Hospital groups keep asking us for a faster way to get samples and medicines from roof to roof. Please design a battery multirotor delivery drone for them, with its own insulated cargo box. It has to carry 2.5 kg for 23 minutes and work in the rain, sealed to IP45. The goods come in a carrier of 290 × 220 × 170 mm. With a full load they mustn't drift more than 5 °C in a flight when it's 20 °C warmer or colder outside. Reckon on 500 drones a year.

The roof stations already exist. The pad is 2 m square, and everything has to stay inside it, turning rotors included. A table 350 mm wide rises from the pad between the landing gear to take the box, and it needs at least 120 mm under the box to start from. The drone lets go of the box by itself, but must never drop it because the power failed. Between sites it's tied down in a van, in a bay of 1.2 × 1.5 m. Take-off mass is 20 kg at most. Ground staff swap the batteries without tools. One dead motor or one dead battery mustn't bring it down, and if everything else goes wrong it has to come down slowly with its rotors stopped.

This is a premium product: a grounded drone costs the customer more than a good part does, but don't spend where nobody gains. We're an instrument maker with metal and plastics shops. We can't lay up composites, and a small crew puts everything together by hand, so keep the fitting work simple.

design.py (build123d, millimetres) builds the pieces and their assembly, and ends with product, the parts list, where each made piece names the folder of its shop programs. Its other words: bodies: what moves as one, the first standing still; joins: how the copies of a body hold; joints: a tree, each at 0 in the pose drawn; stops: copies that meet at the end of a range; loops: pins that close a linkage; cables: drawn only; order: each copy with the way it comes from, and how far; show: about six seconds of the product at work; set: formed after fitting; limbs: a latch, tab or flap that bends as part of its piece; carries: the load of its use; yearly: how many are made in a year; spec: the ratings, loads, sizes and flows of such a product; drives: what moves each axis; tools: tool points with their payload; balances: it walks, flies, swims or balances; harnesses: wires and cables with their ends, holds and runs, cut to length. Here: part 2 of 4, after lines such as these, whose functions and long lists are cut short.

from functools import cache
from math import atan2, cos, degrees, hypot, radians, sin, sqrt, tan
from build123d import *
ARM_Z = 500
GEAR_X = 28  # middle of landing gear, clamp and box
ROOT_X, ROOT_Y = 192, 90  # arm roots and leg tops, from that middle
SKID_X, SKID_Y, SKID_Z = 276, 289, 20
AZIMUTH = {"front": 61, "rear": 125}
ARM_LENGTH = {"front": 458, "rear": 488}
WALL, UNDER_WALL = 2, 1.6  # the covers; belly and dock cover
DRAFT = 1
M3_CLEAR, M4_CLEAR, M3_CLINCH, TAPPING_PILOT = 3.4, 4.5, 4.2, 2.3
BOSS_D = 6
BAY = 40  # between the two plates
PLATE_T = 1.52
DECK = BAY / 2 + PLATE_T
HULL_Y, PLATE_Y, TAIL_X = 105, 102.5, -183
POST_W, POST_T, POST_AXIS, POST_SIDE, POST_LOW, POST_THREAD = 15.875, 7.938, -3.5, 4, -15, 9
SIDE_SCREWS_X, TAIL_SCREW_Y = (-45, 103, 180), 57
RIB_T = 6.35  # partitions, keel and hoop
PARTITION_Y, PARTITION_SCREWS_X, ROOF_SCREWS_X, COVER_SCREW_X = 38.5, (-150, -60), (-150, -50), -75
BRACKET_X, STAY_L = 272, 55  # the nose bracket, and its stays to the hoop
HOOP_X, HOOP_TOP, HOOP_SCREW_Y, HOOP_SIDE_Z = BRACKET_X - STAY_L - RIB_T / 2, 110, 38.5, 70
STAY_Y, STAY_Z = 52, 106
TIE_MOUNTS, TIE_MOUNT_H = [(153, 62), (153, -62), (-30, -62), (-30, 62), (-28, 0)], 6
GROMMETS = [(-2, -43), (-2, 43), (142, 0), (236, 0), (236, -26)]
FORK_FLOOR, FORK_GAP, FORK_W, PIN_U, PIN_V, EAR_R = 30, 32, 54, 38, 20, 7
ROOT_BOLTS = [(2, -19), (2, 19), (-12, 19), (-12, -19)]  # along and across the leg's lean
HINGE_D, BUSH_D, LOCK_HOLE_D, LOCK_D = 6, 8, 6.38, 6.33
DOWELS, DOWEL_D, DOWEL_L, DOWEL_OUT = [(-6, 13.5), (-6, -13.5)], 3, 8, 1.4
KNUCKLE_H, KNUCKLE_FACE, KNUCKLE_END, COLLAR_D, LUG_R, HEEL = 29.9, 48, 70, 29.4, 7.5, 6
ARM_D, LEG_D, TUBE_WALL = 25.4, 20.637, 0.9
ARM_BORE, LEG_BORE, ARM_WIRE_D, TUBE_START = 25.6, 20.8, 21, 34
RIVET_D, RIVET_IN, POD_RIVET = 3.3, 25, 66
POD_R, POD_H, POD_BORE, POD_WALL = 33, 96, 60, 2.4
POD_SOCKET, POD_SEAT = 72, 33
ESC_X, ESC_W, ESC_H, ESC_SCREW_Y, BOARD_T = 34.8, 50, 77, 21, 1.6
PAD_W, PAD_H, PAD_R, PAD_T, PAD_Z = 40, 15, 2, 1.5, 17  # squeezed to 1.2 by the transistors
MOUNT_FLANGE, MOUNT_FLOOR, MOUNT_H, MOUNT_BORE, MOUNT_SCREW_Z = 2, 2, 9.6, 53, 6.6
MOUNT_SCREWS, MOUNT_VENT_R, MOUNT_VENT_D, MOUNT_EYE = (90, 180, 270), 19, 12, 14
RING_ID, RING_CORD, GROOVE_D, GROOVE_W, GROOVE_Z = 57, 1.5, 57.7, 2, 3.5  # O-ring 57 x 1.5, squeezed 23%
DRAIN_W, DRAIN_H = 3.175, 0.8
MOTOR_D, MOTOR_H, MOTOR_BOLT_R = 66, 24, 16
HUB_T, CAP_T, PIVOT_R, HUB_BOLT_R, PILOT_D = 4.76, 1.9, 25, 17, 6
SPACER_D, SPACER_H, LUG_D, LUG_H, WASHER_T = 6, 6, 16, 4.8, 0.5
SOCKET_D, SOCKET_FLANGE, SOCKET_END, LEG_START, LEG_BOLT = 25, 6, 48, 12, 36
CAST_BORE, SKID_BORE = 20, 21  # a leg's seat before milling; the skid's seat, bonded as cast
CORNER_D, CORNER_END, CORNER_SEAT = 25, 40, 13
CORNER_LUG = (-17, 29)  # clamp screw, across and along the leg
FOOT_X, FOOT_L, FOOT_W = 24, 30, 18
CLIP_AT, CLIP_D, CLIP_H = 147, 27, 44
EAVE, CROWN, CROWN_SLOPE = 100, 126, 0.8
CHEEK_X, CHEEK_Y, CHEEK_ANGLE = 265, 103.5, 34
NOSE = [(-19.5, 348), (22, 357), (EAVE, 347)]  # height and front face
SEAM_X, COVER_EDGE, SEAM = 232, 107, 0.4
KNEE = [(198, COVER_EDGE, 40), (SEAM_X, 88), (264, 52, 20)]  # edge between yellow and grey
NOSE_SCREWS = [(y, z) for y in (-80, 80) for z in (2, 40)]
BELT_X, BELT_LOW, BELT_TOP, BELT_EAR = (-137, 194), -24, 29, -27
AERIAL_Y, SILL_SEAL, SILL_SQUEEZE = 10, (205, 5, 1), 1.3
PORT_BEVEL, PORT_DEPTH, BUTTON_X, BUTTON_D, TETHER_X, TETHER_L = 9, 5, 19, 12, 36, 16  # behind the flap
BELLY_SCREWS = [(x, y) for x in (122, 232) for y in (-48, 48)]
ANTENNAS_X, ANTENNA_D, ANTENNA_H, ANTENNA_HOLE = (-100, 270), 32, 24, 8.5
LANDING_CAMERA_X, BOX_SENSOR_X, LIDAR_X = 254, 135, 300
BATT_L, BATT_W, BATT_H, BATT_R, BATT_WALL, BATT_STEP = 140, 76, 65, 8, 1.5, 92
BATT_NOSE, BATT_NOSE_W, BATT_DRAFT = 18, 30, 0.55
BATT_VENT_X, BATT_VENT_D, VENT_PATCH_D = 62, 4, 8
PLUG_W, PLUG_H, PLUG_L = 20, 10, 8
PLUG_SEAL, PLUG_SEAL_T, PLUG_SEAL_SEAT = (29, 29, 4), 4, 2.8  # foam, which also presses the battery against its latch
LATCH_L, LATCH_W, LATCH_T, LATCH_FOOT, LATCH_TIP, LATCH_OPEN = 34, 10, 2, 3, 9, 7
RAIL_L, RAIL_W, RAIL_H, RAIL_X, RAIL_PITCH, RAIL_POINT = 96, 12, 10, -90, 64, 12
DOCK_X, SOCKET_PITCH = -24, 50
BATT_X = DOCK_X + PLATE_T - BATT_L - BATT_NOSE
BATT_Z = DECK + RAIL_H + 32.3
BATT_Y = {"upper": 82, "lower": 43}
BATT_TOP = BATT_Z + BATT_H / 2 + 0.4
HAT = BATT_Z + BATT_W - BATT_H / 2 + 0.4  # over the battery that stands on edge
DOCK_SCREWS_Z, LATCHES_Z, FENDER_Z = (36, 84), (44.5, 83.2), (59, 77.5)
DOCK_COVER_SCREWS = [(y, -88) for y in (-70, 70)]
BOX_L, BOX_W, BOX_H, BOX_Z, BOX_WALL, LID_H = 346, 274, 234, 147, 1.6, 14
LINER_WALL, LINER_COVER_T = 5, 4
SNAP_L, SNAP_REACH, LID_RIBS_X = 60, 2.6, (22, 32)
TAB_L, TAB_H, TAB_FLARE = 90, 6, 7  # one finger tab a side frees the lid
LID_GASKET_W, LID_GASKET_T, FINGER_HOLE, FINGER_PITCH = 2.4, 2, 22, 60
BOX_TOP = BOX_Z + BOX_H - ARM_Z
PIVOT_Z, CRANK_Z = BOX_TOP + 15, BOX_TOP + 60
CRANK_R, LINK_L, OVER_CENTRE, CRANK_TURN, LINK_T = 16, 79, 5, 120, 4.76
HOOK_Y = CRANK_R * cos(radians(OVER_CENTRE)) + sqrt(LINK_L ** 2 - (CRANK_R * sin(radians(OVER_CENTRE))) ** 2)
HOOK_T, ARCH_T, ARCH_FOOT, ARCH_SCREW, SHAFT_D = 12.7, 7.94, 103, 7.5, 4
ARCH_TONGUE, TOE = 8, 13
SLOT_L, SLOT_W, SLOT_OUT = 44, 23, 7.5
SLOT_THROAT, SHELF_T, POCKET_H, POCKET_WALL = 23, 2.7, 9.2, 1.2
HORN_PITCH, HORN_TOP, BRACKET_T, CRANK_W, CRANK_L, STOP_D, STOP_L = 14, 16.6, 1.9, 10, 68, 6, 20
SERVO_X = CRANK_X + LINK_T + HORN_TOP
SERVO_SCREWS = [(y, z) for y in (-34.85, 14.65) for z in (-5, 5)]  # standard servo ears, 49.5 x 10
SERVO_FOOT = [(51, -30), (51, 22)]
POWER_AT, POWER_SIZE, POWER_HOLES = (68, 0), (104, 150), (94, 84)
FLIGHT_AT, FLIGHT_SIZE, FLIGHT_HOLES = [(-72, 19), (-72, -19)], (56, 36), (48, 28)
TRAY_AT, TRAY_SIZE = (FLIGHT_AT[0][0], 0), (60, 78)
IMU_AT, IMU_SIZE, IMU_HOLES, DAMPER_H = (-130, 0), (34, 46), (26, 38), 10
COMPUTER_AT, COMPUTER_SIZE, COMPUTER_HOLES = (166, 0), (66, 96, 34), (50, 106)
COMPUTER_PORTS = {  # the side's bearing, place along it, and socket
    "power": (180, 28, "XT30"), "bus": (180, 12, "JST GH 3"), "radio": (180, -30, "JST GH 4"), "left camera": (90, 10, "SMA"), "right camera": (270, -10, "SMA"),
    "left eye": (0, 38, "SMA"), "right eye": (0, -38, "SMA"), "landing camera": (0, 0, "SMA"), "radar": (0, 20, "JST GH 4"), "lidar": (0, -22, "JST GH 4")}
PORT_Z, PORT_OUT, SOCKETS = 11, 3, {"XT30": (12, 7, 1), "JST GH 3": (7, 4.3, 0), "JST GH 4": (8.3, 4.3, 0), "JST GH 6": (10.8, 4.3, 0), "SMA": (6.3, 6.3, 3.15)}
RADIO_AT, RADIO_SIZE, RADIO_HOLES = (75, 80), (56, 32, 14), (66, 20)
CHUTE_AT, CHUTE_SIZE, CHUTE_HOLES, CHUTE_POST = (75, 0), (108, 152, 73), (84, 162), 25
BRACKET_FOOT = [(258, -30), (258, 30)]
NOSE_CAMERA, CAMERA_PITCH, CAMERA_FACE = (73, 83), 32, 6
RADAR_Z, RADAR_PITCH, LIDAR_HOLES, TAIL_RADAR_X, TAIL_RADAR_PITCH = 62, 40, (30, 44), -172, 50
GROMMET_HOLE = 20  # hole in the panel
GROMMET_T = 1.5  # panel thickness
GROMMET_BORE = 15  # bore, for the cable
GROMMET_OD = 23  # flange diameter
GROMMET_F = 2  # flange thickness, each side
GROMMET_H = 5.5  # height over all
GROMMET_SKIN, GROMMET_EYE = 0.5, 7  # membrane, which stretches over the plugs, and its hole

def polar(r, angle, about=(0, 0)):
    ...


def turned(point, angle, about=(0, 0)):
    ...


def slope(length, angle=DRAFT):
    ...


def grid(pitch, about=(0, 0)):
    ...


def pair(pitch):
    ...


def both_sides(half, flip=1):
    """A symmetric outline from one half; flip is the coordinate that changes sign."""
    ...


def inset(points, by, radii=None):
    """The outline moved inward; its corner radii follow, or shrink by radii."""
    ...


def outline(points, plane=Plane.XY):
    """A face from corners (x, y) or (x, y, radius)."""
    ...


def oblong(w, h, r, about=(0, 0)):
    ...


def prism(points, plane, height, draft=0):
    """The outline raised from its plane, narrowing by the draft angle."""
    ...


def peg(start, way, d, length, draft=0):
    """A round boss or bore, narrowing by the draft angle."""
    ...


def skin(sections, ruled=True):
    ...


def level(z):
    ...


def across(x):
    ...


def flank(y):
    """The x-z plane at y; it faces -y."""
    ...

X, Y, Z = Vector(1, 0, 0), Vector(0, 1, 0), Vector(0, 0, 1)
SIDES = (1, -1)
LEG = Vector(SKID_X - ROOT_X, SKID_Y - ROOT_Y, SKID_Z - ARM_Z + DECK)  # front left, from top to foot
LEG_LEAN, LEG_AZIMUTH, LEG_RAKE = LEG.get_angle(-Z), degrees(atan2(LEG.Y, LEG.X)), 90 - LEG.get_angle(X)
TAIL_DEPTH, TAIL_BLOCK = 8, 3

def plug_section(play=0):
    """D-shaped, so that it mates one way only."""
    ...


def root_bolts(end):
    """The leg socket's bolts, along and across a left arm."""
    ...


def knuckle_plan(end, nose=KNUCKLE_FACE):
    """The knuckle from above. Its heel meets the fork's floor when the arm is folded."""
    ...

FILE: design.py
def knuckle(end):
    with BuildPart() as part:
        extrude(outline(knuckle_plan(end)), KNUCKLE_H / 2, both=True)
        add(peg((KNUCKLE_FACE, 0, 0), X, COLLAR_D, KNUCKLE_END - KNUCKLE_FACE))
        add([peg((TUBE_START, 0, 0), X, ARM_BORE, 40), peg((FORK_FLOOR, 0, 0), X, ARM_WIRE_D, 10)], mode=Mode.SUBTRACT)
        add(peg((KNUCKLE_END, 0, 0), -X, ARM_BORE + 0.8, 1, 45), mode=Mode.SUBTRACT)
        for spot, d in (((PIN_U, PIN_V), BUSH_D), ((PIN_U, -PIN_V), LOCK_HOLE_D), ((TUBE_START + RIVET_IN, 0), RIVET_D)):
            with Locations(spot):
                Hole(d / 2)
    return part.part


def make_front_knuckle():
    return knuckle("front")


def make_rear_knuckle():
    return knuckle("rear")


def tube(d, length, holes=(), hole_d=0):
    with BuildPart() as part:
        with BuildSketch(Plane.YZ):
            Circle(d / 2)
            Circle(d / 2 - TUBE_WALL, mode=Mode.SUBTRACT)
        extrude(amount=length)
        for x in holes:
            with Locations((x, 0)):
                Hole(hole_d / 2)
    return part.part


def arm_rivets(end):
    return RIVET_IN, ARM_LENGTH[end] - TUBE_START - POD_RIVET


def arm_tube(end):
    return tube(ARM_D, ARM_LENGTH[end] - TUBE_START - POD_SEAT, arm_rivets(end), RIVET_D)


def make_front_arm():
    return arm_tube("front")


def make_rear_arm():
    return arm_tube("rear")


# ================================================================ Landing gear

def make_leg():
    return tube(LEG_D, int(LEG.length) - LEG_START - CORNER_SEAT, (LEG_BOLT - LEG_START,), 3.2)


def make_skid():
    return tube(LEG_D, 2 * (SKID_X - CORNER_SEAT))


SOCKET_FACE = Plane(origin=(0, 0, 0), x_dir=(cos(radians(LEG_LEAN)), 0, -sin(radians(LEG_LEAN))), z_dir=(sin(radians(LEG_LEAN)), 0, cos(radians(LEG_LEAN))))


def make_leg_socket(drilled=True):
    """The leg runs down -z; the flange lies under the frame plate."""
    (front, side), (rear, _) = ROOT_BOLTS[1:3]
    flange = both_sides([(15.5, 9, 6), (front + 3.5, side + 4.5, 4), (rear - 7.5, side + 4.5, 4)])
    with BuildPart() as socket:
        add(peg((0, 0, 10), -Z, SOCKET_D, SOCKET_END + 10))
        split(bisect_by=SOCKET_FACE, keep=Keep.BOTTOM)
        extrude(outline(flange, SOCKET_FACE), SOCKET_FLANGE / cos(radians(LEG_LEAN)), dir=-Z)
        add([peg((0, 0, -LEG_START), -Z, LEG_BORE if drilled else CAST_BORE, SOCKET_END), peg((0, 0, -LEG_START), Z, LEG_BORE - 3, 30)], mode=Mode.SUBTRACT)
        add(peg((0, 0, -SOCKET_END), Z, LEG_BORE + 1.2, 1, 45), mode=Mode.SUBTRACT)
        if drilled:
            add(peg((0, -20, -LEG_BOLT), Y, 3.2, 40), mode=Mode.SUBTRACT)
            add([peg(SOCKET_FACE.from_local_coords(bolt), -SOCKET_FACE.z_dir, 4, SOCKET_FLANGE) for bolt in ROOT_BOLTS], mode=Mode.SUBTRACT)
    return socket.part


CORNER_ANGLE = 90 - LEG_RAKE
MITRE = Plane(origin=(0, 0, 0), z_dir=(*polar(1, CORNER_ANGLE / 2 - 90), 0))


def corner_limb(profile):
    """One limb of the elbow, along x, up to the mitre; profile: (x, radius) from the mouth inward."""
    x, r = profile[-1]
    with BuildPart() as limb:
        with BuildSketch(Plane.XZ):
            with BuildLine():
                Polyline((x - r, 0), (profile[0][0], 0), *profile)
                RadiusArc((x - r, 0), (x, r), r)
            make_face()
        revolve(axis=Axis.X)
        split(bisect_by=MITRE)
    return limb.part


def corner_bore(d):
    r, mouth = d / 2, SKID_BORE / 2 + 0.5
    return corner_limb([(CORNER_END, mouth), (CORNER_END - 2 * (mouth - r), r), (CORNER_SEAT, r), (CORNER_SEAT, 9.7), (-1, 9.7)])


def along_leg(points):
    return [(*turned(p, -LEG_RAKE), *p[2:]) for p in points]


def corner_slit(length=30):
    return prism(along_leg(oblong(20, length, 0, (-16, CORNER_SEAT + 1 + length / 2))), level(-0.8), 1.6)


def make_skid_corner(milled=True):
    """The skid leaves along x, the leg in the x-y plane."""
    limb = corner_limb([(CORNER_END, CORNER_D / 2), (-1, CORNER_D / 2)])
    lug = along_leg([(-11.5, 12), (-11.5, CORNER_END - 2), (CORNER_LUG[0] - 5, CORNER_END - 2, 4), (CORNER_LUG[0] - 5, 22, 4)])
    with BuildPart() as corner:
        add([limb, limb.mirror(MITRE)])
        add([prism(lug, Plane.XY, s * 4.5, DRAFT) for s in SIDES])
        add([corner_bore(SKID_BORE), corner_bore(LEG_BORE if milled else CAST_BORE).mirror(MITRE)], mode=Mode.SUBTRACT)
        add(corner_slit(), mode=Mode.SUBTRACT)
        with Locations(turned(CORNER_LUG, -LEG_RAKE)):
            Hole(1.6)
    return corner.part


def make_foot():
    with BuildPart() as foot:
        add(prism(oblong(FOOT_L, FOOT_W, 3), level(-10), 10 - SKID_Z, 6))
        add(peg((-FOOT_L, 0, 0), X, CORNER_D, 2 * FOOT_L), mode=Mode.SUBTRACT)
    return foot.part


def make_leg_clip():
    """A sleeve with a horn, on each leg."""
    horn = [(12, -CLIP_H / 2 + 2), (27, -2, 6), (32, 14, 2), (24, 16, 2), (19, 4, 2), (12, 4)]
    with BuildPart() as clip:
        Cylinder(CLIP_D / 2, CLIP_H)
        chamfer(clip.edges().filter_by(GeomType.CIRCLE), 1)
        extrude(outline(horn, flank(0)), 2, both=True)
        add([peg((0, 0, 0), s * Z, LEG_BORE, CLIP_H / 2, -0.5) for s in SIDES], mode=Mode.SUBTRACT)
    return clip.part


# ================================================================ Cargo box

TUB_IN = BOX_WALL + 0.6
TUB_RIM = oblong(BOX_L - 2 * TUB_IN, BOX_W - 2 * TUB_IN, 8)
TUB_H, LEDGE_H = BOX_H - 8, 6
LINER_TOP, LINER_COVER = TUB_H - 22, (BOX_L - 2 * TUB_IN - 4, BOX_W - 2 * TUB_IN - 4, 7)


def tub_body(depth, top=TUB_H):
    with BuildPart() as body:
        extrude(outline(inset(TUB_RIM, depth + slope(TUB_H - top, 0.6), min(depth, 3)), level(top)), depth - top, taper=0.6)
        fillet(body.faces().sort_by(Axis.Z)[0].edges(), max(4 - depth, 2.4))
    return body.part


def make_box():
    side = BOX_W / 2 - TUB_IN
    ledge = [(-0.6, 0), (0, 0), (SNAP_REACH, 0.8 - LEDGE_H), (SNAP_REACH, -LEDGE_H), (-0.6, -LEDGE_H)]
    with BuildPart() as box:
        add(tub_body(0))
        for s in SIDES:  # ledges for the lid's tabs
            add(prism([(s * (side + y), TUB_H + z) for y, z in ledge], across(-SNAP_L / 2), SNAP_L))
        add(tub_body(BOX_WALL), mode=Mode.SUBTRACT)
    return box.part


def make_box_liner():
    with BuildPart() as liner:
        add(tub_body(BOX_WALL + 0.02, LINER_TOP))
        add(tub_body(BOX_WALL + LINER_WALL, LINER_TOP), mode=Mode.SUBTRACT)
    return liner.part


def make_liner_cover():
    return plate(oblong(*LINER_COVER), LINER_COVER_T, {FINGER_HOLE: pair(FINGER_PITCH)})


def lid_body(depth):
    with BuildPart() as body:
        extrude(outline(inset(oblong(BOX_L, BOX_W, 10.8), depth), level(-LID_H)), LID_H - depth, taper=DRAFT)
        fillet(body.faces().sort_by(Axis.Z)[-1].edges(), 8 - depth)
    return body.part


CATCH_Z, LID_SEAT = TUB_H - BOX_H - LEDGE_H - 0.05, TUB_H - BOX_H + 0.75 * LID_GASKET_T
LID_GASKET = inset(TUB_RIM, -0.3), inset(TUB_RIM, LID_GASKET_W - 0.3)


def hook_slot(s):
    """It flares to its mouth, and its throat seats the box no further aside than the pocket's funnel gathers."""
    rows = (SLOT_L, 0), (SLOT_THROAT, -1.5), (SLOT_THROAT, -SHELF_T)
    return skin([(oblong(length, SLOT_W, 4, (0, s * (HOOK_Y + SLOT_OUT))), level(z)) for length, z in rows])


def lid_window(s):
    return prism(oblong(SNAP_L + 2, LEDGE_H - 0.4, 0, (0, CATCH_Z + LEDGE_H / 2 - 0.2)), flank(s * (BOX_W / 2 - TUB_IN)), -s * 4)


def lid_tab(s, outside=BOX_WALL, length=TAB_L):
    """The skirt runs on below the window and flares out for a finger."""
    y, knee = BOX_W / 2 - BOX_WALL, -LID_H - TAB_H
    face = [(y, -LID_H), (y + 0.1, knee), (y + TAB_FLARE, knee - TAB_FLARE)]
    return prism([(s * y, z) for y, z in face] + [(s * (y + outside), z) for y, z in face[::-1]], across(-length / 2), length)


def make_box_lid():
    ceiling, back = level(-BOX_WALL), BOX_W / 2 - TUB_IN - BOX_WALL - 0.55
    rib = prism(both_sides([(back - 4, -1), (back + 0.3, -2.6), (back + 0.3, LID_SEAT), (back, LID_SEAT), (back - 0.1, -11), (back - 2, 0.6 - LID_H)], 0), across(-50), 100)
    seat = prism(oblong(BOX_L, BOX_W, 0), level(LID_SEAT), 5).cut(prism(LID_GASKET[1], level(LID_SEAT), 5, 3))
    with BuildPart() as lid:
        add(lid_body(0))
        add(lid_body(BOX_WALL).cut(seat), mode=Mode.SUBTRACT)
        for s in SIDES:
            # ribs take the load from the hooks to the tabs and back the tub's rim
            add([prism(oblong(1.3, BOX_W, 0, (s * x, 0)), level(-1), -LID_H, 0.6) & rib for x in LID_RIBS_X])
            add(prism(oblong(2 * LID_RIBS_X[0], SLOT_W + 26, 3, (0, s * (HOOK_Y + SLOT_OUT))), ceiling, BOX_WALL - SHELF_T, 45))
            add(hook_slot(s), mode=Mode.SUBTRACT)
            add(lid_tab(s))
            add(lid_window(s), mode=Mode.SUBTRACT)
    return lid.part


def make_lid_gasket():  # PP foam, heat-welded into the lid
    return plate(LID_GASKET[0], LID_GASKET_T, windows=LID_GASKET[1:])


def pocket_body(depth):
    """From the hook's pivot line; y points outward."""
    toe, throat, edge = HOOK_T / 2 + 0.7, SLOT_THROAT / 2 + 0.5, SLOT_OUT - SLOT_W / 2
    room = both_sides([(toe, -TOE - 2, 1), (toe, edge - 6.5, 2), (throat, edge, 2), (throat, edge + SLOT_W + 0.5, 2)], 0)
    return prism(inset(room, depth - POCKET_WALL), Plane.XY, depth - POCKET_H, DRAFT)


def make_hook_pocket():
    """Welded under a slot: it shuts out the rain, and its funnel centres the closing toe."""
    with BuildPart() as pocket:
        add(pocket_body(0))
        add(pocket_body(POCKET_WALL), mode=Mode.SUBTRACT)
    return pocket.part


# ================================================================ Frame

def root_at(end):
    return GEAR_X + (ROOT_X if end == "front" else -ROOT_X), ROOT_Y


def by_root(end, point):
    return turned(point, AZIMUTH[end], root_at(end))


POSTS = [Pos(x - POST_SIDE, s * (HULL_Y - WALL - POST_T / 2)) for x in SIDE_SCREWS_X for s in SIDES]
POSTS += [Pos(TAIL_X + POST_T / 2, s * (TAIL_SCREW_Y - POST_SIDE)) * Rot(0, 0, s * 90) for s in SIDES]
POST_SCREWS = [tuple((post * Pos(POST_AXIS, 0)).position)[:2] for post in POSTS]
FRAME_BOLTS = [(x, s * y) for end in AZIMUTH for x, y in (by_root(end, bolt) for bolt in root_bolts(end)) for s in SIDES]
FRAME_DOWELS = [(x, s * y) for end in AZIMUTH for x, y in (by_root(end, dowel) for dowel in DOWELS) for s in SIDES]
RAILS_Y = {"upper": (-BATT_Y["upper"], 0, BATT_Y["upper"]), "lower": (-BATT_Y["lower"], BATT_Y["lower"])}
RAIL_SCREWS = {deck: [(RAIL_X + s * RAIL_PITCH / 2, y) for y in RAILS_Y[deck] for s in SIDES] for deck in RAILS_Y}
PARTITION_SCREWS = [(x, s * PARTITION_Y) for x in PARTITION_SCREWS_X for s in SIDES]
HOOP_SCREWS = [(HOOP_X, s * HOOP_SCREW_Y) for s in SIDES]
STAYS = [(s * STAY_Y, STAY_Z) for s in SIDES]
KEEL_SCREWS = [(x, 0) for x in PARTITION_SCREWS_X]
ARCH_SCREWS = grid((2 * ARCH_SCREW, 2 * HOOK_Y), (GEAR_X, 0))
TAIL_RADAR_SCREWS = [(TAIL_RADAR_X, s * TAIL_RADAR_PITCH / 2) for s in SIDES]
TONGUES = [(GEAR_X, s * HOOK_Y) for s in SIDES]
STANDOFFS, TRAY_STANDOFFS = grid(POWER_HOLES, POWER_AT), [spot for at in FLIGHT_AT for spot in grid(FLIGHT_HOLES, at)]


def plate(edge, thickness, holes=None, windows=()):
    """A flat piece: its outline, its windows, and its round holes by diameter."""
    with BuildPart() as part:
        with BuildSketch():
            add(outline(edge))
            for window in windows:
                add(outline(window), mode=Mode.SUBTRACT)
            for d, spots in (holes or {}).items():
                with Locations(*spots):
                    Circle(d / 2, mode=Mode.SUBTRACT)
        extrude(amount=thickness)
    return part.part


def edge_tapped(blank, thickness, holes):
    """A flat piece with holes in its edges: (place, way in, diameter, depth)."""
    with BuildPart() as part:
        add(blank)
        add([peg((*at, thickness / 2), (*way, 0), d, depth) for at, way, d, depth in holes], mode=Mode.SUBTRACT)
    return part.part


def frame_plan(front):
    lobes = {end: [(*by_root(end, (12, v)), 5) for v in (27, -27)] for end in AZIMUTH}
    return both_sides([(TAIL_X, 68, 4), *lobes["rear"], (BELT_X[0] - 1, PLATE_Y, 2), (BELT_X[1] + 1.5, PLATE_Y, 2), lobes["front"][0], *front])


def make_upper_plate():
    screws = POST_SCREWS + RAIL_SCREWS["upper"] + PARTITION_SCREWS + HOOP_SCREWS + grid(CHUTE_HOLES, CHUTE_AT)
    nuts = grid(COMPUTER_HOLES, COMPUTER_AT) + grid(RADIO_HOLES, RADIO_AT)[2:]
    front = [(220, HULL_Y, 4), (KNEE[2][0] + SEAM, HULL_Y, 0.5), (KNEE[2][0] + SEAM, 99.7), (268.5, 97.8, 1), (268.5, 88, 2), (248, 86, 6), (236, 58, 4), (222, 50, 6)]
    hatch = both_sides([(122, 47, 6), (30, 47, 6), (22, 84, 6), (-16, 84, 6)])
    windows = [hatch, oblong(64, 22, 6, (CHUTE_AT[0], -68)), oblong(48, 22, 6, (RADIO_AT[0], 68)), oblong(50, 80, 8, COMPUTER_AT)]
    return plate(frame_plan(front), PLATE_T, {M4_CLEAR: FRAME_BOLTS + TONGUES, M3_CLEAR: screws, M3_CLINCH: nuts}, windows)


def make_lower_plate():
    screws = POST_SCREWS + RAIL_SCREWS["lower"] + KEEL_SCREWS + ARCH_SCREWS + SERVO_FOOT + BRACKET_FOOT + TAIL_RADAR_SCREWS
    screws += FLIGHT_AT + grid(IMU_HOLES, IMU_AT) + grid(LIDAR_HOLES, (LIDAR_X, 0))
    chin = NOSE[0][1] - 1
    nose = [(225, PLATE_Y, 4), (CHEEK_X, PLATE_Y, 10), (chin, CHEEK_Y - 1 - slope(chin - CHEEK_X, CHEEK_ANGLE), 14)]
    holes = {M4_CLEAR: FRAME_BOLTS, M3_CLEAR: screws, M3_CLINCH: STANDOFFS + BELLY_SCREWS, GROMMET_HOLE: GROMMETS, DOWEL_D + 0.1: FRAME_DOWELS}
    return plate(frame_plan(nose), PLATE_T, holes, [oblong(ARCH_TONGUE + 0.6, ARCH_T + 0.5, 0.4, at) for at in TONGUES])


def make_avionics_tray():
    """Carries both flight controllers; screwed from below, it comes out through the tail."""
    windows = [oblong(14, 16, 3, (x + s * 15, y)) for x, y in FLIGHT_AT for s in SIDES]
    return plate(oblong(*TRAY_SIZE, 5, TRAY_AT), PLATE_T, {M3_CLINCH: TRAY_STANDOFFS + FLIGHT_AT, 7: KEEL_SCREWS[1:]}, windows)


def make_frame_post():
    with BuildPart() as post:
        Box(POST_W, POST_T, BAY)
        add([peg((POST_AXIS, 0, s * BAY / 2), -s * Z, 3, POST_THREAD) for s in SIDES], mode=Mode.SUBTRACT)
        add([peg((POST_SIDE, -POST_T / 2, z), Y, 3, POST_T) for z in (0, POST_LOW)], mode=Mode.SUBTRACT)
    return post.part


LATCH_X = BATT_X + LATCH_L + LATCH_FOOT
RIM = 7
# The lower batteries lie level on the cradle, which slopes as their cases do. Like the keel, it is drawn upside down.
CRADLE_PLANE = Plane(origin=(0, 0, BATT_Z + BATT_H / 2 + 0.1 + slope(BATT_X, BATT_DRAFT)), x_dir=(1, 0, -slope(1, BATT_DRAFT)), z_dir=(slope(1, BATT_DRAFT), 0, 1))


def height_of(plane, x):
    return plane.origin.Z + x * plane.x_dir.Z / plane.x_dir.X


def rib_holes(top, screws):
    holes = [((x, DECK), (0, 1), 3, RIM) for x in PARTITION_SCREWS_X] + [((x, height_of(top, x)), (-top.z_dir.X, -top.z_dir.Z), 3, RIM + 0.1) for x in screws]
    return holes + [((DOCK_X, z), (-1, 0), 3, RIM) for z in DOCK_SCREWS_Z] + [((LATCH_X, z), (1, 0), 3, RIM) for z in LATCHES_Z]


def rib_blank(top):
    """A wall between two batteries. A latch lies above and one below its fender."""
    rear, (low, high) = ROOF_SCREWS_X[0] - 5, FENDER_Z
    x0, x1, z0 = LATCH_X + RIM, DOCK_X - RIM, DECK + RIM
    under = lambda x, drop, r: (x, height_of(top, x) - drop, r)
    fender = [(LATCH_X, high, 0.6), (BATT_X, high, 2), (BATT_X, low, 2), (LATCH_X, low, 3)]
    edge = [(rear, DECK, 1), (DOCK_X, DECK, 1), under(DOCK_X, 0, 1), under(rear, 0, 1), under(rear, RIM, 2), under(LATCH_X, RIM, 0.6), *fender, (LATCH_X, z0, 4), (rear, z0, 2)]
    windows = [[(x0, z0, 4), (-112, z0, 4), under(-66, RIM, 4), under(x0, RIM, 4)], [(-105, z0, 4), (x1, z0, 4), under(x1, RIM, 4), under(-59, RIM, 4)]]
    return plate(edge, RIB_T, windows=[*windows, oblong(LATCH_L - 2, high - low - 10, 3, (LATCH_X + 2 - LATCH_L / 2, (low + high) / 2))])


PARTITION_HOLES, KEEL_HOLES = rib_holes(level(HAT), (*ROOF_SCREWS_X, COVER_SCREW_X)), rib_holes(CRADLE_PLANE, ROOF_SCREWS_X)


def make_partition():
    return edge_tapped(rib_blank(level(HAT)), RIB_T, PARTITION_HOLES)


def make_keel():
    return edge_tapped(rib_blank(CRADLE_PLANE), RIB_T, KEEL_HOLES)


HOOP_HOLES = [hole for s in SIDES for hole in (
    ((s * HOOP_SCREW_Y, DECK), (0, 1), 3, RIM), ((s * HOOP_SCREW_Y, HOOP_TOP), (0, -1), 3, RIM), ((s * (HULL_Y - WALL), HOOP_SIDE_Z), (-s, 0), 3, RIM))]


def hoop_blank():
    edge = both_sides([(52, DECK, 11), (HULL_Y - WALL, 56, 11), (HULL_Y - WALL, 90, 11), (84, HOOP_TOP, 11)], 0)
    with BuildPart() as hoop:
        with BuildSketch():
            add(outline(edge))
            add(outline(inset(edge, RIM)), mode=Mode.SUBTRACT)
            add([outline([(y - 9, z), (y, z - 7, 4), (y + 9, z)]) for y, z in STAYS])
        extrude(amount=RIB_T)
    return hoop.part


def make_hoop():
    with BuildPart() as hoop:
        add(edge_tapped(hoop_blank(), RIB_T, HOOP_HOLES))
        with Locations(*STAYS):
            Hole(M3_CLEAR / 2)
    return hoop.part


BAYS = {"upper": [(-BATT_Y["upper"], BATT_Z, 0), (0, BATT_Z + (BATT_W - BATT_H) / 2, 90), (BATT_Y["upper"], BATT_Z, 0)],
        "lower": [(s * BATT_Y["lower"], -BATT_Z, 180) for s in (-1, 1)]}  # y, z and roll of each battery
DOCK_SCREWS = {"upper": [(s * PARTITION_Y, z) for z in DOCK_SCREWS_Z for s in SIDES], "lower": [(0, -z) for z in DOCK_SCREWS_Z]}


def dock_plate(deck, edge, more=()):
    screws = [polar(s * SOCKET_PITCH / 2, roll + 90, (y, z)) for y, z, roll in BAYS[deck] for s in SIDES]
    mouths = [oblong(BATT_NOSE_W + 1, BATT_NOSE_W + 1, 5, (y, z)) for y, z, _ in BAYS[deck]]
    return plate(both_sides(edge, 0), PLATE_T, {M3_CLEAR: [*screws, *DOCK_SCREWS[deck], *more]}, mouths)


def make_upper_dock():
    return dock_plate("upper", [(PLATE_Y, DECK + 0.3, 2), (PLATE_Y, EAVE, 2), (PLATE_Y - 4, CROWN - 12, 6), (56, CROWN - 6.5), (2 * AERIAL_Y, CROWN - 6.5, 2), (2 * AERIAL_Y, HAT + 1, 2)])


def make_lower_dock():
    return dock_plate("lower", [(82, -DECK - 0.3, 2), (82, -BATT_TOP, 8)], DOCK_COVER_SCREWS)


def make_cradle():
    windows = [oblong(124, 48, 8, (-101, s * 34)) for s in SIDES]
    return plate(oblong(152, 140, 8, (-102, 0)), PLATE_T, {M3_CLEAR: [(x, 0) for x in ROOF_SCREWS_X]}, windows)


RAIL_PLAN = both_sides([(RAIL_L / 2, RAIL_W / 2 + 0.1, 1), (RAIL_POINT - RAIL_L / 2, RAIL_W / 2 + 0.1, 8), (-RAIL_L / 2, 1.8, 1)])


def rail_hollow(wall):
    return prism(inset(RAIL_PLAN, wall), Plane.XY, RAIL_H - wall, DRAFT)


def make_battery_rail():
    """Its pointed end finds the battery's runners, and its top rises as the case tapers, so that the battery lies level."""
    height = BATT_Z - DECK - BATT_H / 2 - 0.05 + slope(RAIL_X - BATT_X, BATT_DRAFT)
    top = Plane(origin=(0, 0, height), x_dir=(1, 0, slope(1, BATT_DRAFT)), z_dir=(-slope(1, BATT_DRAFT), 0, 1))
    with BuildPart() as rail:
        add(prism(RAIL_PLAN, Plane.XY, RAIL_H + 2, 0.6))
        split(bisect_by=top, keep=Keep.BOTTOM)
        add(prism(oblong(2 * RAIL_L, VENT_PATCH_D + 1, 0), top, -0.4), mode=Mode.SUBTRACT)  # clears the vent of the battery on edge
        add(rail_hollow(1.5).cut(*[peg((*at, 0), Z, BOSS_D, RAIL_H, -DRAFT) for at in pair(RAIL_PITCH)]), mode=Mode.SUBTRACT)
        add([peg((*at, 0), Z, TAPPING_PILOT + 0.1, RAIL_H - 1.3, 0.6) for at in pair(RAIL_PITCH)], mode=Mode.SUBTRACT)
    return rail.part


def angle_bracket(web, holes, windows, foot, foot_holes):
    """A web on the x-y plane with a foot bent up along x; the foot's outer face is y = 0."""
    t, (x0, x1) = BRACKET_T, (web[-1][0], web[0][0])
    with BuildPart() as bracket:
        add(plate(web, t, holes, windows))
        add(prism([(0, 0, 2 * t), (web[0][1], 0), (web[0][1], t), (t, t, t), (t, foot), (0, foot)], across(x0), x1 - x0))
        add([peg((x, 0, z), Y, M3_CLINCH, t) for x, z in foot_holes], mode=Mode.SUBTRACT)
    return bracket.part


def raised(spots):
    return [(y, z + BAY / 2) for y, z in spots]


NOSE_CAMERA_SCREWS = [(s * NOSE_CAMERA[0], NOSE_CAMERA[1] + k * CAMERA_PITCH / 2) for s in SIDES for k in SIDES]
RADAR_SCREWS = [(s * RADAR_PITCH / 2, RADAR_Z) for s in SIDES]
NOSE_BRACKET = dict(
    web=both_sides([(45, 6), (45, 14, 2), (88, 14, 4), (88, 124, 6), (STAY_Y + 8, 124, 2), (STAY_Y + 4, 131, 3), (STAY_Y - 4, 131, 3), (STAY_Y - 8, 124, 2)], 0),
    holes={M3_CLEAR: raised(NOSE_SCREWS + RADAR_SCREWS + STAYS), M3_CLINCH: raised(NOSE_CAMERA_SCREWS)},
    windows=[oblong(136, 50, 6, (0, 49)), oblong(96, 22, 6, (0, 101)), *[oblong(23, 23, 2, at) for at in raised([(s * NOSE_CAMERA[0], NOSE_CAMERA[1]) for s in SIDES])]],
    foot=22, foot_holes=[(y, BRACKET_X + BRACKET_T - x) for x, y in BRACKET_FOOT])


def make_nose_bracket():
    return angle_bracket(**NOSE_BRACKET)


# ================================================================ Small turned pieces

def make_upper_mount():
    """The motor stands on z = 0; the spigot below it plugs into the pod."""
    r = POD_BORE / 2 - 0.1
    with BuildPart() as mount:
        with BuildSketch(Plane.XZ):
            Polygon((MOUNT_EYE / 2, 0), (MOUNT_EYE / 2, -MOUNT_FLOOR), (MOUNT_BORE / 2, -MOUNT_FLOOR), (MOUNT_BORE / 2, -MOUNT_H), (r - 0.6, -MOUNT_H),
                    (r, 0.6 - MOUNT_H), (r, -MOUNT_FLANGE), (POD_R - 0.5, -MOUNT_FLANGE), (POD_R - 0.5, 0), align=None)
            with Locations((GROOVE_D / 2, -GROOVE_Z)):
                Rectangle(RING_CORD, GROOVE_W, align=(Align.MIN, Align.CENTER), mode=Mode.SUBTRACT)
        revolve()
        with PolarLocations(MOTOR_BOLT_R, 4, 45):
            Hole(M4_CLEAR / 2)
        with PolarLocations(MOUNT_VENT_R, 4):  # for the leads, and to drain
            Hole(MOUNT_VENT_D / 2)
        add([peg((*polar(25, a), -MOUNT_SCREW_Z), (*polar(1, a), 0), 3, 6) for a in MOUNT_SCREWS], mode=Mode.SUBTRACT)
    return mount.part


def make_lower_mount():
    """Two channels under the motor's base drain the pod."""
    with BuildPart() as mount:
        add(make_upper_mount())
        with BuildSketch():
            with PolarLocations(MOUNT_VENT_R, 2):
                Rectangle(POD_R, DRAIN_W, align=(Align.MIN, Align.CENTER))
        extrude(amount=-DRAIN_H, mode=Mode.SUBTRACT)
    return mount.part


def ring(bore, d, height, start=0):
    with BuildPart() as part:
        with BuildSketch(level(start)):
            Circle(d / 2)
            Circle(bore / 2, mode=Mode.SUBTRACT)
        extrude(amount=height)
    return part.part


def spun(profile):
    """A round piece from its half section: (radius, z) or (radius, z, fillet)."""
    with BuildPart() as part:
        revolve(outline(profile, Plane.XZ))
    return part.part


def make_hub_spacer():
    return ring(3.2, SPACER_D, SPACER_H)


LOCK_HEAD_D, LOCK_HEAD_H, LOCK_SHANK, LOCK_NECK, LOCK_L = 11, 5, 38.9, 1.3, 46
LOCK_KEY, LOCK_KEY_DEPTH = 4, 3  # for a hex key from above

def make_lock_pin():
    head, neck, floor = LOCK_HEAD_D / 2, -LOCK_SHANK - LOCK_NECK, LOCK_HEAD_H - LOCK_KEY_DEPTH
    body = spun([(0, LOCK_HEAD_H), (head, LOCK_HEAD_H), (head, 0), (LOCK_D / 2, 0), (LOCK_D / 2, 0.4 - LOCK_SHANK), (LOCK_D / 2 - 0.4, -LOCK_SHANK),
                 (1.9, -LOCK_SHANK), (1.9, neck), (2.5, neck), (2.5, 0.5 - LOCK_L), (2, -LOCK_L), (0, -LOCK_L)])
    with BuildPart() as pin:
        add(body)
        with BuildSketch(level(LOCK_HEAD_H)):
            RegularPolygon(LOCK_KEY / 2 + 0.03, 6, major_radius=False)
        extrude(amount=-LOCK_KEY_DEPTH, mode=Mode.SUBTRACT)
        add(spun([(0, LOCK_HEAD_H), (LOCK_KEY / 2, LOCK_HEAD_H), (LOCK_KEY / 2, floor - 0.2), (0, floor - 1.4)]), mode=Mode.SUBTRACT)
    return pin.part


# ================================================================ Cargo clamp

ARCH_LEG, SHAFT_HOLE, LINK_HOLE, ARCH_SOLE = 10, 4.1, 4.03, BOX_TOP + 0.3
ARCH_HOLES = [((s * ARCH_SCREW, -DECK), (0, -1), 3, 9) for s in SIDES] + [((s * (ARCH_FOOT + ARCH_LEG / 2), PIVOT_Z), (-s, 0), SHAFT_HOLE, ARCH_LEG) for s in SIDES]
ARCH_HOLES += [((ARCH_FOOT, ARCH_SOLE), (0, 1), 3, PIVOT_Z - ARCH_SOLE)]  # set screw
ARCH_HOLES += [((0, BAY / 2), (0, -1), 4, 12)]  # for the parachute's eye bolt


def arch_blank():
    outer, inner = ARCH_FOOT + ARCH_LEG / 2, ARCH_FOOT - ARCH_LEG / 2
    foot = [(outer, ARCH_SOLE + 7), (outer + 2, ARCH_SOLE, 1), (inner - 2, ARCH_SOLE, 1), (inner, ARCH_SOLE + 7)]
    tongue = [(ARCH_TONGUE / 2, BAY / 2, 0.6), (ARCH_TONGUE / 2, -DECK)]  # up to the upper plate, against side wind on the box
    return plate(both_sides([*tongue, (11, -DECK), (11, -42, 8), (outer, -77, 16), *foot, (inner, -84, 8), (0, -49, 20)], 0), ARCH_T)


def make_arch():
    return edge_tapped(arch_blank(), ARCH_T, ARCH_HOLES)


def make_hook():
    """From the pivot: x points outward, y up. The toe closes inward under the lid."""
    lever, toe = CRANK_Z - PIVOT_Z, BOX_TOP - PIVOT_Z - BOX_WALL - 1.1
    edge = [(4.5, lever + 4.5, 4), (-4.5, lever + 4.5, 4), (-6.5, -1, 6), (-3, -11, 4), (-3, toe, 0.6), (-TOE, toe, 0.5), (-TOE, toe - 2, 1), (-6, toe - 5, 2),
            (3, toe - 5, 4), (3, -11, 4), (6.5, -1, 6)]
    return plate(edge, HOOK_T, {SHAFT_HOLE: [(0, 0)], 3: [(0, lever)]})


SHAFT_L, SLEEVE_D, SLEEVE_L = 2 * ARCH_FOOT + ARCH_LEG, 6, ARCH_FOOT - ARCH_LEG / 2 - HOOK_T / 2 - 0.15


def make_hook_shaft():
    with BuildPart() as shaft:
        Cylinder(SHAFT_D / 2, SHAFT_L, rotation=(0, 90, 0))
    return shaft.part


def make_shaft_sleeve():
    return tube(SLEEVE_D, SLEEVE_L)


def make_clamp_link():
    return plate(oblong(LINK_L + 9, 9, 4.5, (LINK_L / 2, 0)), LINK_T, {LINK_HOLE: [(0, 0), (LINK_L, 0)]})


def make_crank():
    return plate(oblong(CRANK_L, CRANK_W, 1.5), LINK_T, {3: [(s * CRANK_R, 0) for s in SIDES], 3.2: [(s * HORN_PITCH / 2, 0) for s in SIDES]})


STOP_AT = turned((21.5, -(CRANK_W + STOP_D) / 2), -OVER_CENTRE)
LOCK_SENSOR_AT = turned((31, 1.3 - CRANK_W / 2), -OVER_CENTRE)  # the crank's edge covers it only past dead centre


def hung(spots):
    return [(y, -DECK - CRANK_Z - z) for y, z in spots]


SERVO_BRACKET = dict(
    web=[(39, 6), (39, 54, 4), (-42, 54, 4), (-42, 6)],
    holes={M3_CLINCH: hung(SERVO_SCREWS), M3_CLEAR: hung([STOP_AT]), 5.2: hung([LOCK_SENSOR_AT])},
    windows=[oblong(40.9, 20.5, 0.8, *hung([(-10.1, 0)]))],
    foot=20, foot_holes=[(y, SERVO_X + BRACKET_T - x) for x, y in SERVO_FOOT])


def make_servo_bracket():
    return angle_bracket(**SERVO_BRACKET)


# ================================================================ Boards

def make_power_board():
    return plate(oblong(*POWER_SIZE, 3), BOARD_T, {3.2: grid(POWER_HOLES)})


def make_flight_controller():
    return plate(oblong(*FLIGHT_SIZE, 3), BOARD_T, {3.2: grid(FLIGHT_HOLES)})


def make_inertial_board():
    return plate(oblong(*IMU_SIZE, 3), BOARD_T, {3.2: grid(IMU_HOLES)})


ESC_HOLES = [(s * ESC_SCREW_Y, 0) for s in SIDES]


def make_motor_controller():
    return plate(oblong(ESC_W, ESC_H, 3), BOARD_T, {3.2: ESC_HOLES})


def make_thermal_pad():
    return plate(oblong(PAD_W, PAD_H, PAD_R), PAD_T)


# ================================================================ Bought units

STATOR_D, STATOR_Z, STATOR_H, TUBE_D, BEARINGS_Z = 60, 8, 10, 22, (2, 14)
MOTOR_BOLTS, BELL_BOLTS = [polar(MOTOR_BOLT_R, 45 + 90 * k) for k in range(4)], [polar(HUB_BOLT_R, 60 + 120 * k) for k in range(3)]


def make_motor_base():
    with BuildPart() as base:
        add(spun([(7.5, 0), (MOTOR_D / 2 - 0.5, 0), (MOTOR_D / 2 - 0.5, 4), (TUBE_D / 2, 4), (TUBE_D / 2, 19), (7.5, 19), (7.5, 14), (6.6, 14), (6.6, 7), (7.5, 7)]))
        with Locations(*MOTOR_BOLTS):
            Hole(2)
        with PolarLocations(MOTOR_D / 2 - 2, 24):  # cooling slots
            Box(6, 3, 2.5, align=(Align.CENTER, Align.CENTER, Align.MIN), mode=Mode.SUBTRACT)
    return base.part


def make_motor_stator():
    with BuildPart() as stator:
        add(spun([(TUBE_D / 2, STATOR_Z), (21, STATOR_Z), (21, 5, 1.5), (28.5, 5, 1.5), (28.5, STATOR_Z), (STATOR_D / 2, STATOR_Z), (STATOR_D / 2, STATOR_Z + STATOR_H),
                  (28.5, STATOR_Z + STATOR_H), (28.5, 21, 1.5), (21, 21, 1.5), (21, STATOR_Z + STATOR_H), (TUBE_D / 2, STATOR_Z + STATOR_H)]))
        with PolarLocations(26, 18):  # slots between the coils
            Box(11, 1, 50, mode=Mode.SUBTRACT)
    return stator.part


def make_motor_bell():
    """Bell with its magnet ring, shaft and retaining clip."""
    r, gap, shaft = MOTOR_D / 2, STATOR_D / 2 + 0.3, PILOT_D / 2 - 0.02
    with BuildPart() as bell:
        add(spun([(0, 0.4), (shaft, 0.4), (shaft, 1.2), (4.5, 1.2), (4.5, 1.95), (shaft, 1.95), (shaft, 19.05), (4.5, 19.05), (4.5, 19.6), (20, 19.6), (20, 22), (gap, 22),
                  (gap, 4.6), (r, 4.6), (r, MOTOR_H - 3), (r - 3, MOTOR_H - 0.6), (22, MOTOR_H), (shaft, MOTOR_H), (shaft, MOTOR_H + 3.5), (shaft - 0.5, MOTOR_H + 4), (0, MOTOR_H + 4)]))
        with Locations(*BELL_BOLTS):
            Hole(1.5)
    return bell.part


def make_motor_bearing():  # 696, 6 x 15 x 5
    return spun([(3, 0), (4.4, 0), (4.4, 0.3), (6.4, 0.3), (6.4, 0), (7.5, 0), (7.5, 5), (6.4, 5), (6.4, 4.7), (4.4, 4.7), (4.4, 5), (3, 5)])


CELLS_L, CELLS_W, CELLS_H = 127, 68, 52  # 12% of room to swell at the case's narrow end


def make_cell_stack():
    with BuildPart() as cells:
        add(prism(oblong(CELLS_W, CELLS_H, 5), across(0), CELLS_L))
        with Locations(*[(CELLS_L / 2, s * CELLS_W / 2, (k - 6) * CELLS_H / 12) for k in range(1, 12) for s in SIDES]):  # twelve pouches
            Box(CELLS_L - 16, 4, 0.6, mode=Mode.SUBTRACT)
    return cells.part


def make_pack_board():
    """The cell stack's management board with its blind-mating plug."""
    x = CELLS_L
    with BuildPart() as board:
        add([prism(oblong(60, 50, 3), across(x), BOARD_T), prism(plug_section(), across(x), BATT_L + BATT_NOSE + PLUG_L - x)])
        chamfer(board.faces().sort_by(Axis.X)[-1].edges(), 0.5)
        add([prism(oblong(9, 10, 0, (y, 16)), across(x), 4) for y in (-18, -6, 6, 18)])
    return board.part


DOCK_SOCKET_L = 11


def make_battery_socket():
    with BuildPart() as socket:
        add([prism(oblong(34, SOCKET_PITCH + 8, 4), Plane.XY, 5), prism(oblong(28, 20, 3), Plane.XY, DOCK_SOCKET_L)])
        add([prism(oblong(*PLUG_SEAL), Plane.XY, PLUG_SEAL_SEAT), prism(plug_section(0.3), Plane.XY, PLUG_L + 1)], mode=Mode.SUBTRACT)
        add(prism(plug_section(1), level(PLUG_SEAL_SEAT), 1, 40), mode=Mode.SUBTRACT)
        with GridLocations(1, SOCKET_PITCH, 1, 2):
            Hole(1.5)
    return socket.part


def make_servo_case():  # standard servo, 40 x 20
    with BuildPart() as case:
        add([prism(oblong(40.4, 20, 1, (-10.1, 0)), level(-26.7), 36.7), prism(oblong(54.5, 20, 1.6, (-10.1, 0)), Plane.XY, 2.5), peg((0, 0, 10), Z, 13, 1.6)])
        add(peg((0, 0, 8), Z, 6, 4), mode=Mode.SUBTRACT)
        with Locations(*SERVO_SCREWS):
            Hole(M3_CLEAR / 2)
    return case.part


def make_servo_horn():
    with BuildPart() as horn:
        add(spun([(0, 8.1), (2.95, 8.1), (2.95, 11.8), (4.5, 11.8), (4.5, 13.2), (10, 13.2), (10, HORN_TOP), (0, HORN_TOP)]))
        with GridLocations(HORN_PITCH, 1, 2, 1):
            Hole(1.5)
    return horn.part


def eared_case(size, holes, ports):
    """A unit's case on a flange with screw holes."""
    flange = max(size[0], holes[0] + 8), max(size[1], holes[1] + 8)
    with BuildPart() as case:
        add(prism(oblong(*size[:2], 4), Plane.XY, size[2]))
        chamfer(case.faces().sort_by(Axis.Z)[-1].edges(), 1)
        add(plate(oblong(*flange, 4), 2, {M3_CLEAR: grid(holes)}))
        add([socket_shell(*port) for port in ports])
    return case.part


def wall_port(size, bearing, along, z):
    """The mouth of a socket in a unit's side."""
    reach = size[bearing // 90 % 2] / 2 + PORT_OUT
    return Plane(origin=(*turned((reach, along), bearing), z), x_dir=(*polar(1, bearing + 90), 0), z_dir=(*polar(1, bearing), 0))


def socket_shell(mouth, kind):
    return prism(oblong(*SOCKETS[kind]), mouth, -PORT_OUT - 1)


PORTS = {name: (wall_port(COMPUTER_SIZE, bearing, along, PORT_Z), kind) for name, (bearing, along, kind) in COMPUTER_PORTS.items()}
RADIO_PORTS = {"rear aerial": (wall_port(RADIO_SIZE, 180, 9, 8), "SMA"), "front aerial": (wall_port(RADIO_SIZE, 0, -9, 8), "SMA"), "data": (wall_port(RADIO_SIZE, 270, 0, 8), "JST GH 4")}
CHUTE_PORT = Plane(origin=(-12, 0, -PORT_OUT), x_dir=Y, z_dir=-Z), "JST GH 6"
NOSE_RADAR_PORT = Plane(origin=(20, -20, -PORT_OUT), x_dir=X, z_dir=-Z), "JST GH 4"
TAIL_RADAR_PORT = wall_port((20, 78), 0, 0, 26), "JST GH 4"
LIDAR_PORT = wall_port((46, 66), 180, 22, -24), "JST GH 4"


def make_computer():
    length, width, height = COMPUTER_SIZE
    with BuildPart() as computer:
        add(eared_case((length, width, 20), COMPUTER_HOLES, PORTS.values()))
        with BuildSketch(level(20)):
            with GridLocations(5, 1, 12, 1):
                Rectangle(1.2, width - 8)
        extrude(amount=height - 20)
    return computer.part


def make_computer_fan():
    with BuildPart() as fan:
        add(plate(oblong(50, 50, 4), 10, {47: [(0, 0)], M3_CLEAR: grid((40, 40))}))
        add(peg((0, 0, 0), Z, 22, 9))
        with Locations((0, 0, 5)), PolarLocations(16.5, 7):
            Box(12.5, 10, 0.8, rotation=(35, 0, 0))
        with Locations((0, 0, 0.6)), PolarLocations(17, 4):
            Box(15, 2, 1.2)
    return fan.part


def make_radio():
    return eared_case(RADIO_SIZE, RADIO_HOLES, RADIO_PORTS.values())


def make_parachute():
    with BuildPart() as canister:
        add(prism(oblong(*CHUTE_SIZE[:2], 18), Plane.XY, CHUTE_SIZE[2]))
        chamfer(canister.faces().sort_by(Axis.Z)[-1].edges(), 1)
        add([plate(oblong(10, 24, 4, (x, y * 0.91)), 2, {M3_CLEAR: [(x, y)]}) for x, y in grid(CHUTE_HOLES)])
        add(socket_shell(*CHUTE_PORT))
    return canister.part


def make_camera():
    with BuildPart() as camera:
        add([prism(oblong(22, 22, 2), level(-10), 10 + CAMERA_FACE), plate(oblong(CAMERA_PITCH + 7, 8, 3), 2, {3.2: [(s * CAMERA_PITCH / 2, 0) for s in SIDES]})])
        add(spun([(0, CAMERA_FACE), (8, CAMERA_FACE), (8, 13.5), (6.5, 13.5), (5, 12), (0, 13)]))
    return camera.part


def make_nose_radar():
    with BuildPart() as radar:
        add(prism(oblong(64, 60, 6), Plane.XY, 26))
        fillet(radar.faces().sort_by(Axis.Z)[-1].edges(), 3)
        add(socket_shell(*NOSE_RADAR_PORT))
        add([peg((s * RADAR_PITCH / 2, 0, 0), Z, 3, 7) for s in SIDES], mode=Mode.SUBTRACT)
    return radar.part


def make_tail_radar():
    face = TAIL_X - TAIL_DEPTH - TAIL_BLOCK + 0.5 - TAIL_RADAR_X
    with BuildPart() as radar:
        add([prism(oblong(20, 78, 3), Plane.XY, 36), prism(oblong(16.4, 16.4, 4, (0, BAY / 2)), across(face), -face), socket_shell(*TAIL_RADAR_PORT)])
        add(peg((face, 0, BAY / 2), X, 12, 1.5, 50), mode=Mode.SUBTRACT)
        add([peg((0, s * TAIL_RADAR_PITCH / 2, 0), Z, 3, 7) for s in SIDES], mode=Mode.SUBTRACT)
    return radar.part


def make_lidar():
    with BuildPart() as lidar:
        add(prism(oblong(54, 66, 5, (4, 0)), Plane.XY, -38))
        chamfer(lidar.faces().sort_by(Axis.Z)[0].edges(), 2)
        add(socket_shell(*LIDAR_PORT))
        add([peg((*spot, 0), -Z, 3, 7) for spot in grid(LIDAR_HOLES)], mode=Mode.SUBTRACT)
    return lidar.part


def make_landing_camera():
    return spun([(0, 8), (10, 8), (10, 0), (17, 0), (17, -16, 2), (13, -20), (13, -42, 1), (10, -42), (8, -40), (0, -41)])


def make_box_sensor():
    return spun([(0, 8), (10, 8), (10, 0), (22, 0), (21, -14, 4), (8, -14), (7, -13), (0, -13)])


def make_lock_sensor():
    return spun([(0, 0), (2.5, 0), (2.5, 24), (1.6, 27), (0, 27)])


BUTTON_L = 14


def make_push_button():  # drawn in one piece
    r = BUTTON_D / 2
    return spun([(0, 1.8), (4.5, 1.8), (4.5, 1.5), (r + 0.2, 1.5), (r + 1, 0.7), (r + 1, 0), (r, 0), (r, -9), (r - 1, -9), (r - 1, -BUTTON_L), (0, -BUTTON_L)])


def make_o_ring():  # as stretched on its groove
    with BuildPart() as seal:
        Torus((GROOVE_D + RING_CORD) / 2 - 0.175, RING_CORD / 2)
    return seal.part


def make_antenna():
    r = ANTENNA_D / 2
    return spun([(0, -9), (4, -9), (4, 0), (r + 3, 0), (r + 3, 2), (r + 0.5, 3), (r, ANTENNA_H, 2), (0, ANTENNA_H)])


def make_tie_mount():
    with BuildPart() as mount:
        add([prism(oblong(13, 19, 2), Plane.XY, 2), prism(oblong(10, 6, 1), Plane.XY, TIE_MOUNT_H)])
        add(prism(oblong(4.5, 2, 0, (0, 3.4)), flank(5), 10), mode=Mode.SUBTRACT)
    return mount.part


def make_damper():
    return spun([(1.5, 0), (4, 0), (4, 2), (3.2, DAMPER_H / 2, 3), (4, DAMPER_H - 2), (4, DAMPER_H), (1.5, DAMPER_H), (1.5, 5.8), (0, 5.8), (0, 4.2), (1.5, 4.2)])


# ================================================================ Fasteners

def hexagon(across_flats):
    return [polar(across_flats / sqrt(3), 60 * k) for k in range(6)]


def socket_screw(profile, key, depth):
    with BuildPart() as screw:
        add(spun(profile))
        add(prism(hexagon(key), level(profile[0][1]), -depth), mode=Mode.SUBTRACT)
    return screw.part


def shank(d, length):
    return [(d / 2, 0), (d / 2, 0.12 * d - length), (0.38 * d, -length), (0, -length)]


def make_button_screw(d=3, length=6):  # ISO 7380
    return socket_screw([(0, 0.55 * d), (0.42 * d, 0.55 * d), (0.74 * d, 0.36 * d), (0.95 * d, 0.09 * d), (0.95 * d, 0), *shank(d, length)], d / 2 + 0.5, 0.35 * d)


def make_cap_screw(d=4, length=50):  # ISO 4762
    head = 0.75 * d + 0.5
    return socket_screw([(0, d), (head - 0.3, d), (head, d - 0.3), (head, 0), *shank(d, length)], d / 2 + 1, 0.55 * d)


def make_shoulder_screw(d=6, length=40, thread=9.5):  # ISO 7379 from 6 up, a catalogue size below
    head, top = 0.75 * d + 0.5, length + 0.75 * d
    return socket_screw([(0, top), (head - 0.3, top), (head, top - 0.3), (head, length), (d / 2 - 0.015, length), (d / 2 - 0.015, 0), *shank(d - 1, thread)], d / 2, 0.4 * d)


EYE_Z = 10


def make_eye_bolt():
    with BuildPart() as bolt:
        add(spun([(0, 4), (3, 4), (5, 2.5), (5, 0), *shank(4, 11)]))
        with Locations((0, 0, EYE_Z)):
            Torus(6.5, 2, rotation=(90, 0, 0))
    return bolt.part


def make_dowel():  # ISO 2338
    r = DOWEL_D / 2
    return spun([(0, 0), (r - 0.3, 0), (r, 0.3), (r, DOWEL_L - 0.3), (r - 0.3, DOWEL_L), (0, DOWEL_L)])


def make_set_screw():  # ISO 4026 M3 x 6
    return socket_screw([(0, 0), *shank(3, 6)], 1.5, 2)


def make_tapping_screw():
    with BuildPart() as screw:
        add(spun([(0, 2.4), (1.8, 2.4), (2.75, 1.4), (2.75, 0), (1.45, 0), (1.45, -7.2), (0.3, -9.5), (0, -9.5)]))
        add([prism(oblong(*size, 0), level(2.4), -1.4) for size in ((3, 0.7), (0.7, 3))], mode=Mode.SUBTRACT)
    return screw.part


def make_nut(d=5, across_flats=8, height=4.7, collar=0):
    with BuildPart() as nut:
        add(prism(hexagon(across_flats), Plane.XY, height))
        if collar:
            add(peg((0, 0, height), Z, across_flats - 0.4, collar, 15))
        Hole(d / 2)
    return nut.part


def make_clinch_nut(d=3, shank_d=M3_CLINCH, body=6.3, height=1.5):
    return spun([(d / 2, -0.9), (shank_d / 2, -0.9), (shank_d / 2, 0), (body / 2, 0), (body / 2, height), (d / 2, height)])


def make_pillar(length=CHUTE_POST):
    return spun([(1.5, 0), (STOP_D / 2, 0), (STOP_D / 2, length), (1.5, length), (1.5, length - 8), (0, length - 8), (0, 8), (1.5, 8)])


def make_hinge_bush():
    return spun([(3.01, 1), (6, 1), (6, 0), (BUSH_D / 2, 0), (BUSH_D / 2, -4.5), (BUSH_D / 2 - 0.3, -5), (3.01, -5)])


def make_rivet():  # as set
    return spun([(0.9, 1), (2, 0.9), (3.25, 0.2), (3.25, 0), (1.6, 0), (1.6, -3.4), (2.2, -4.1), (1.6, -5.2), (1.6, -6.5), (0, -6.5), (0, -1), (0.9, -1)])


def make_grommet():
    with BuildPart() as grommet:
        with Locations((0, 0, GROMMET_F / 2), (0, 0, -GROMMET_T - GROMMET_F / 2)):
            Cylinder(GROMMET_OD / 2, GROMMET_F)
        fillet(grommet.edges(), 0.4 * GROMMET_F)
        with Locations((0, 0, -GROMMET_T / 2)):
            Cylinder(GROMMET_HOLE / 2, GROMMET_T)  # the groove that the panel sits in
        with Locations((0, 0, GROMMET_F - GROMMET_SKIN)):
            Cylinder(GROMMET_BORE / 2, GROMMET_H - GROMMET_SKIN, align=(Align.CENTER, Align.CENTER, Align.MAX), mode=Mode.SUBTRACT)
        Hole(GROMMET_EYE / 2)
    return grommet.part


# ================================================================ Where every copy stands, and how it gets there

PLACES, BODIES = {}, {"frame": []}
JOINS, JOINTS, STOPS, LOOPS, DRIVES, LIMBS, GROUPS = [], [], [], [], [], [], []
HULL = Pos(0, 0, ARM_Z)
FLIP = Rot(180, 0, 0)
UNLOCKED, STOWED = 8 * 360, 130
ARMS = {"front left": ("front", 1), "front right": ("front", -1), "rear right": ("rear", -1), "rear left": ("rear", 1)}
PARKED = {"front left": (-15, -27), "front right": (32, 5), "rear right": (44, 50), "rear left": (68, 98)}  # upper and lower rotor


def put(piece, place, body="frame"):
    PLACES.setdefault(piece, []).append(place)
    name = f"{piece}-{len(PLACES[piece])}"
    BODIES.setdefault(body, []).append(name)
    return name


def place_of(copy):
    piece, _, number = copy.rpartition("-")
    return PLACES[piece][int(number) - 1]


def spot(place, *point):
    return [round(v, 3) for v in (place * Pos(*point)).position]


def way(place, direction):
    return [round(v, 6) for v in (place * Pos(direction)).position - place.position]


def facing(origin, z_dir, x_dir=None):
    return Plane(origin=origin, x_dir=x_dir, z_dir=z_dir).location


def step(copies, direction=None, travel=30):
    move = {} if direction is None else {"from": list(direction), "travel": travel}
    return {"put": [copies] if isinstance(copies, str) else copies, **move}


def fit(piece, places, body="frame", travel=20, join=None):
    """Copies that go in along their own z, one step for each direction."""
    batches = {}
    for place in places:
        copy = put(piece, place, body)
        batches.setdefault(tuple(v + 0.0 for v in way(place, Z)), []).append(copy)
        if join:
            JOINS.append([copy, *join])
    return [step(copies, direction, travel) for direction, copies in batches.items()]


def group(name, steps, direction=None, travel=30):
    GROUPS.append({"group": name, "steps": steps})
    return step("@" + name, direction, travel)


def joint(name, kind, on, moves, place, axis=Z, **more):
    JOINTS.append({"name": name, "type": kind, "on": on, "moves": moves, "at": spot(place, 0, 0, 0), "axis": way(place, axis), **more})


def upward(spots, z):
    return [HULL * Pos(x, y, z) for x, y in spots]


def downward(spots, z):
    return [place * FLIP for place in upward(spots, z)]


def lengthwise(spots, x, sign):
    return [HULL * facing((x, y, z), sign * X, Y) for y, z in spots]
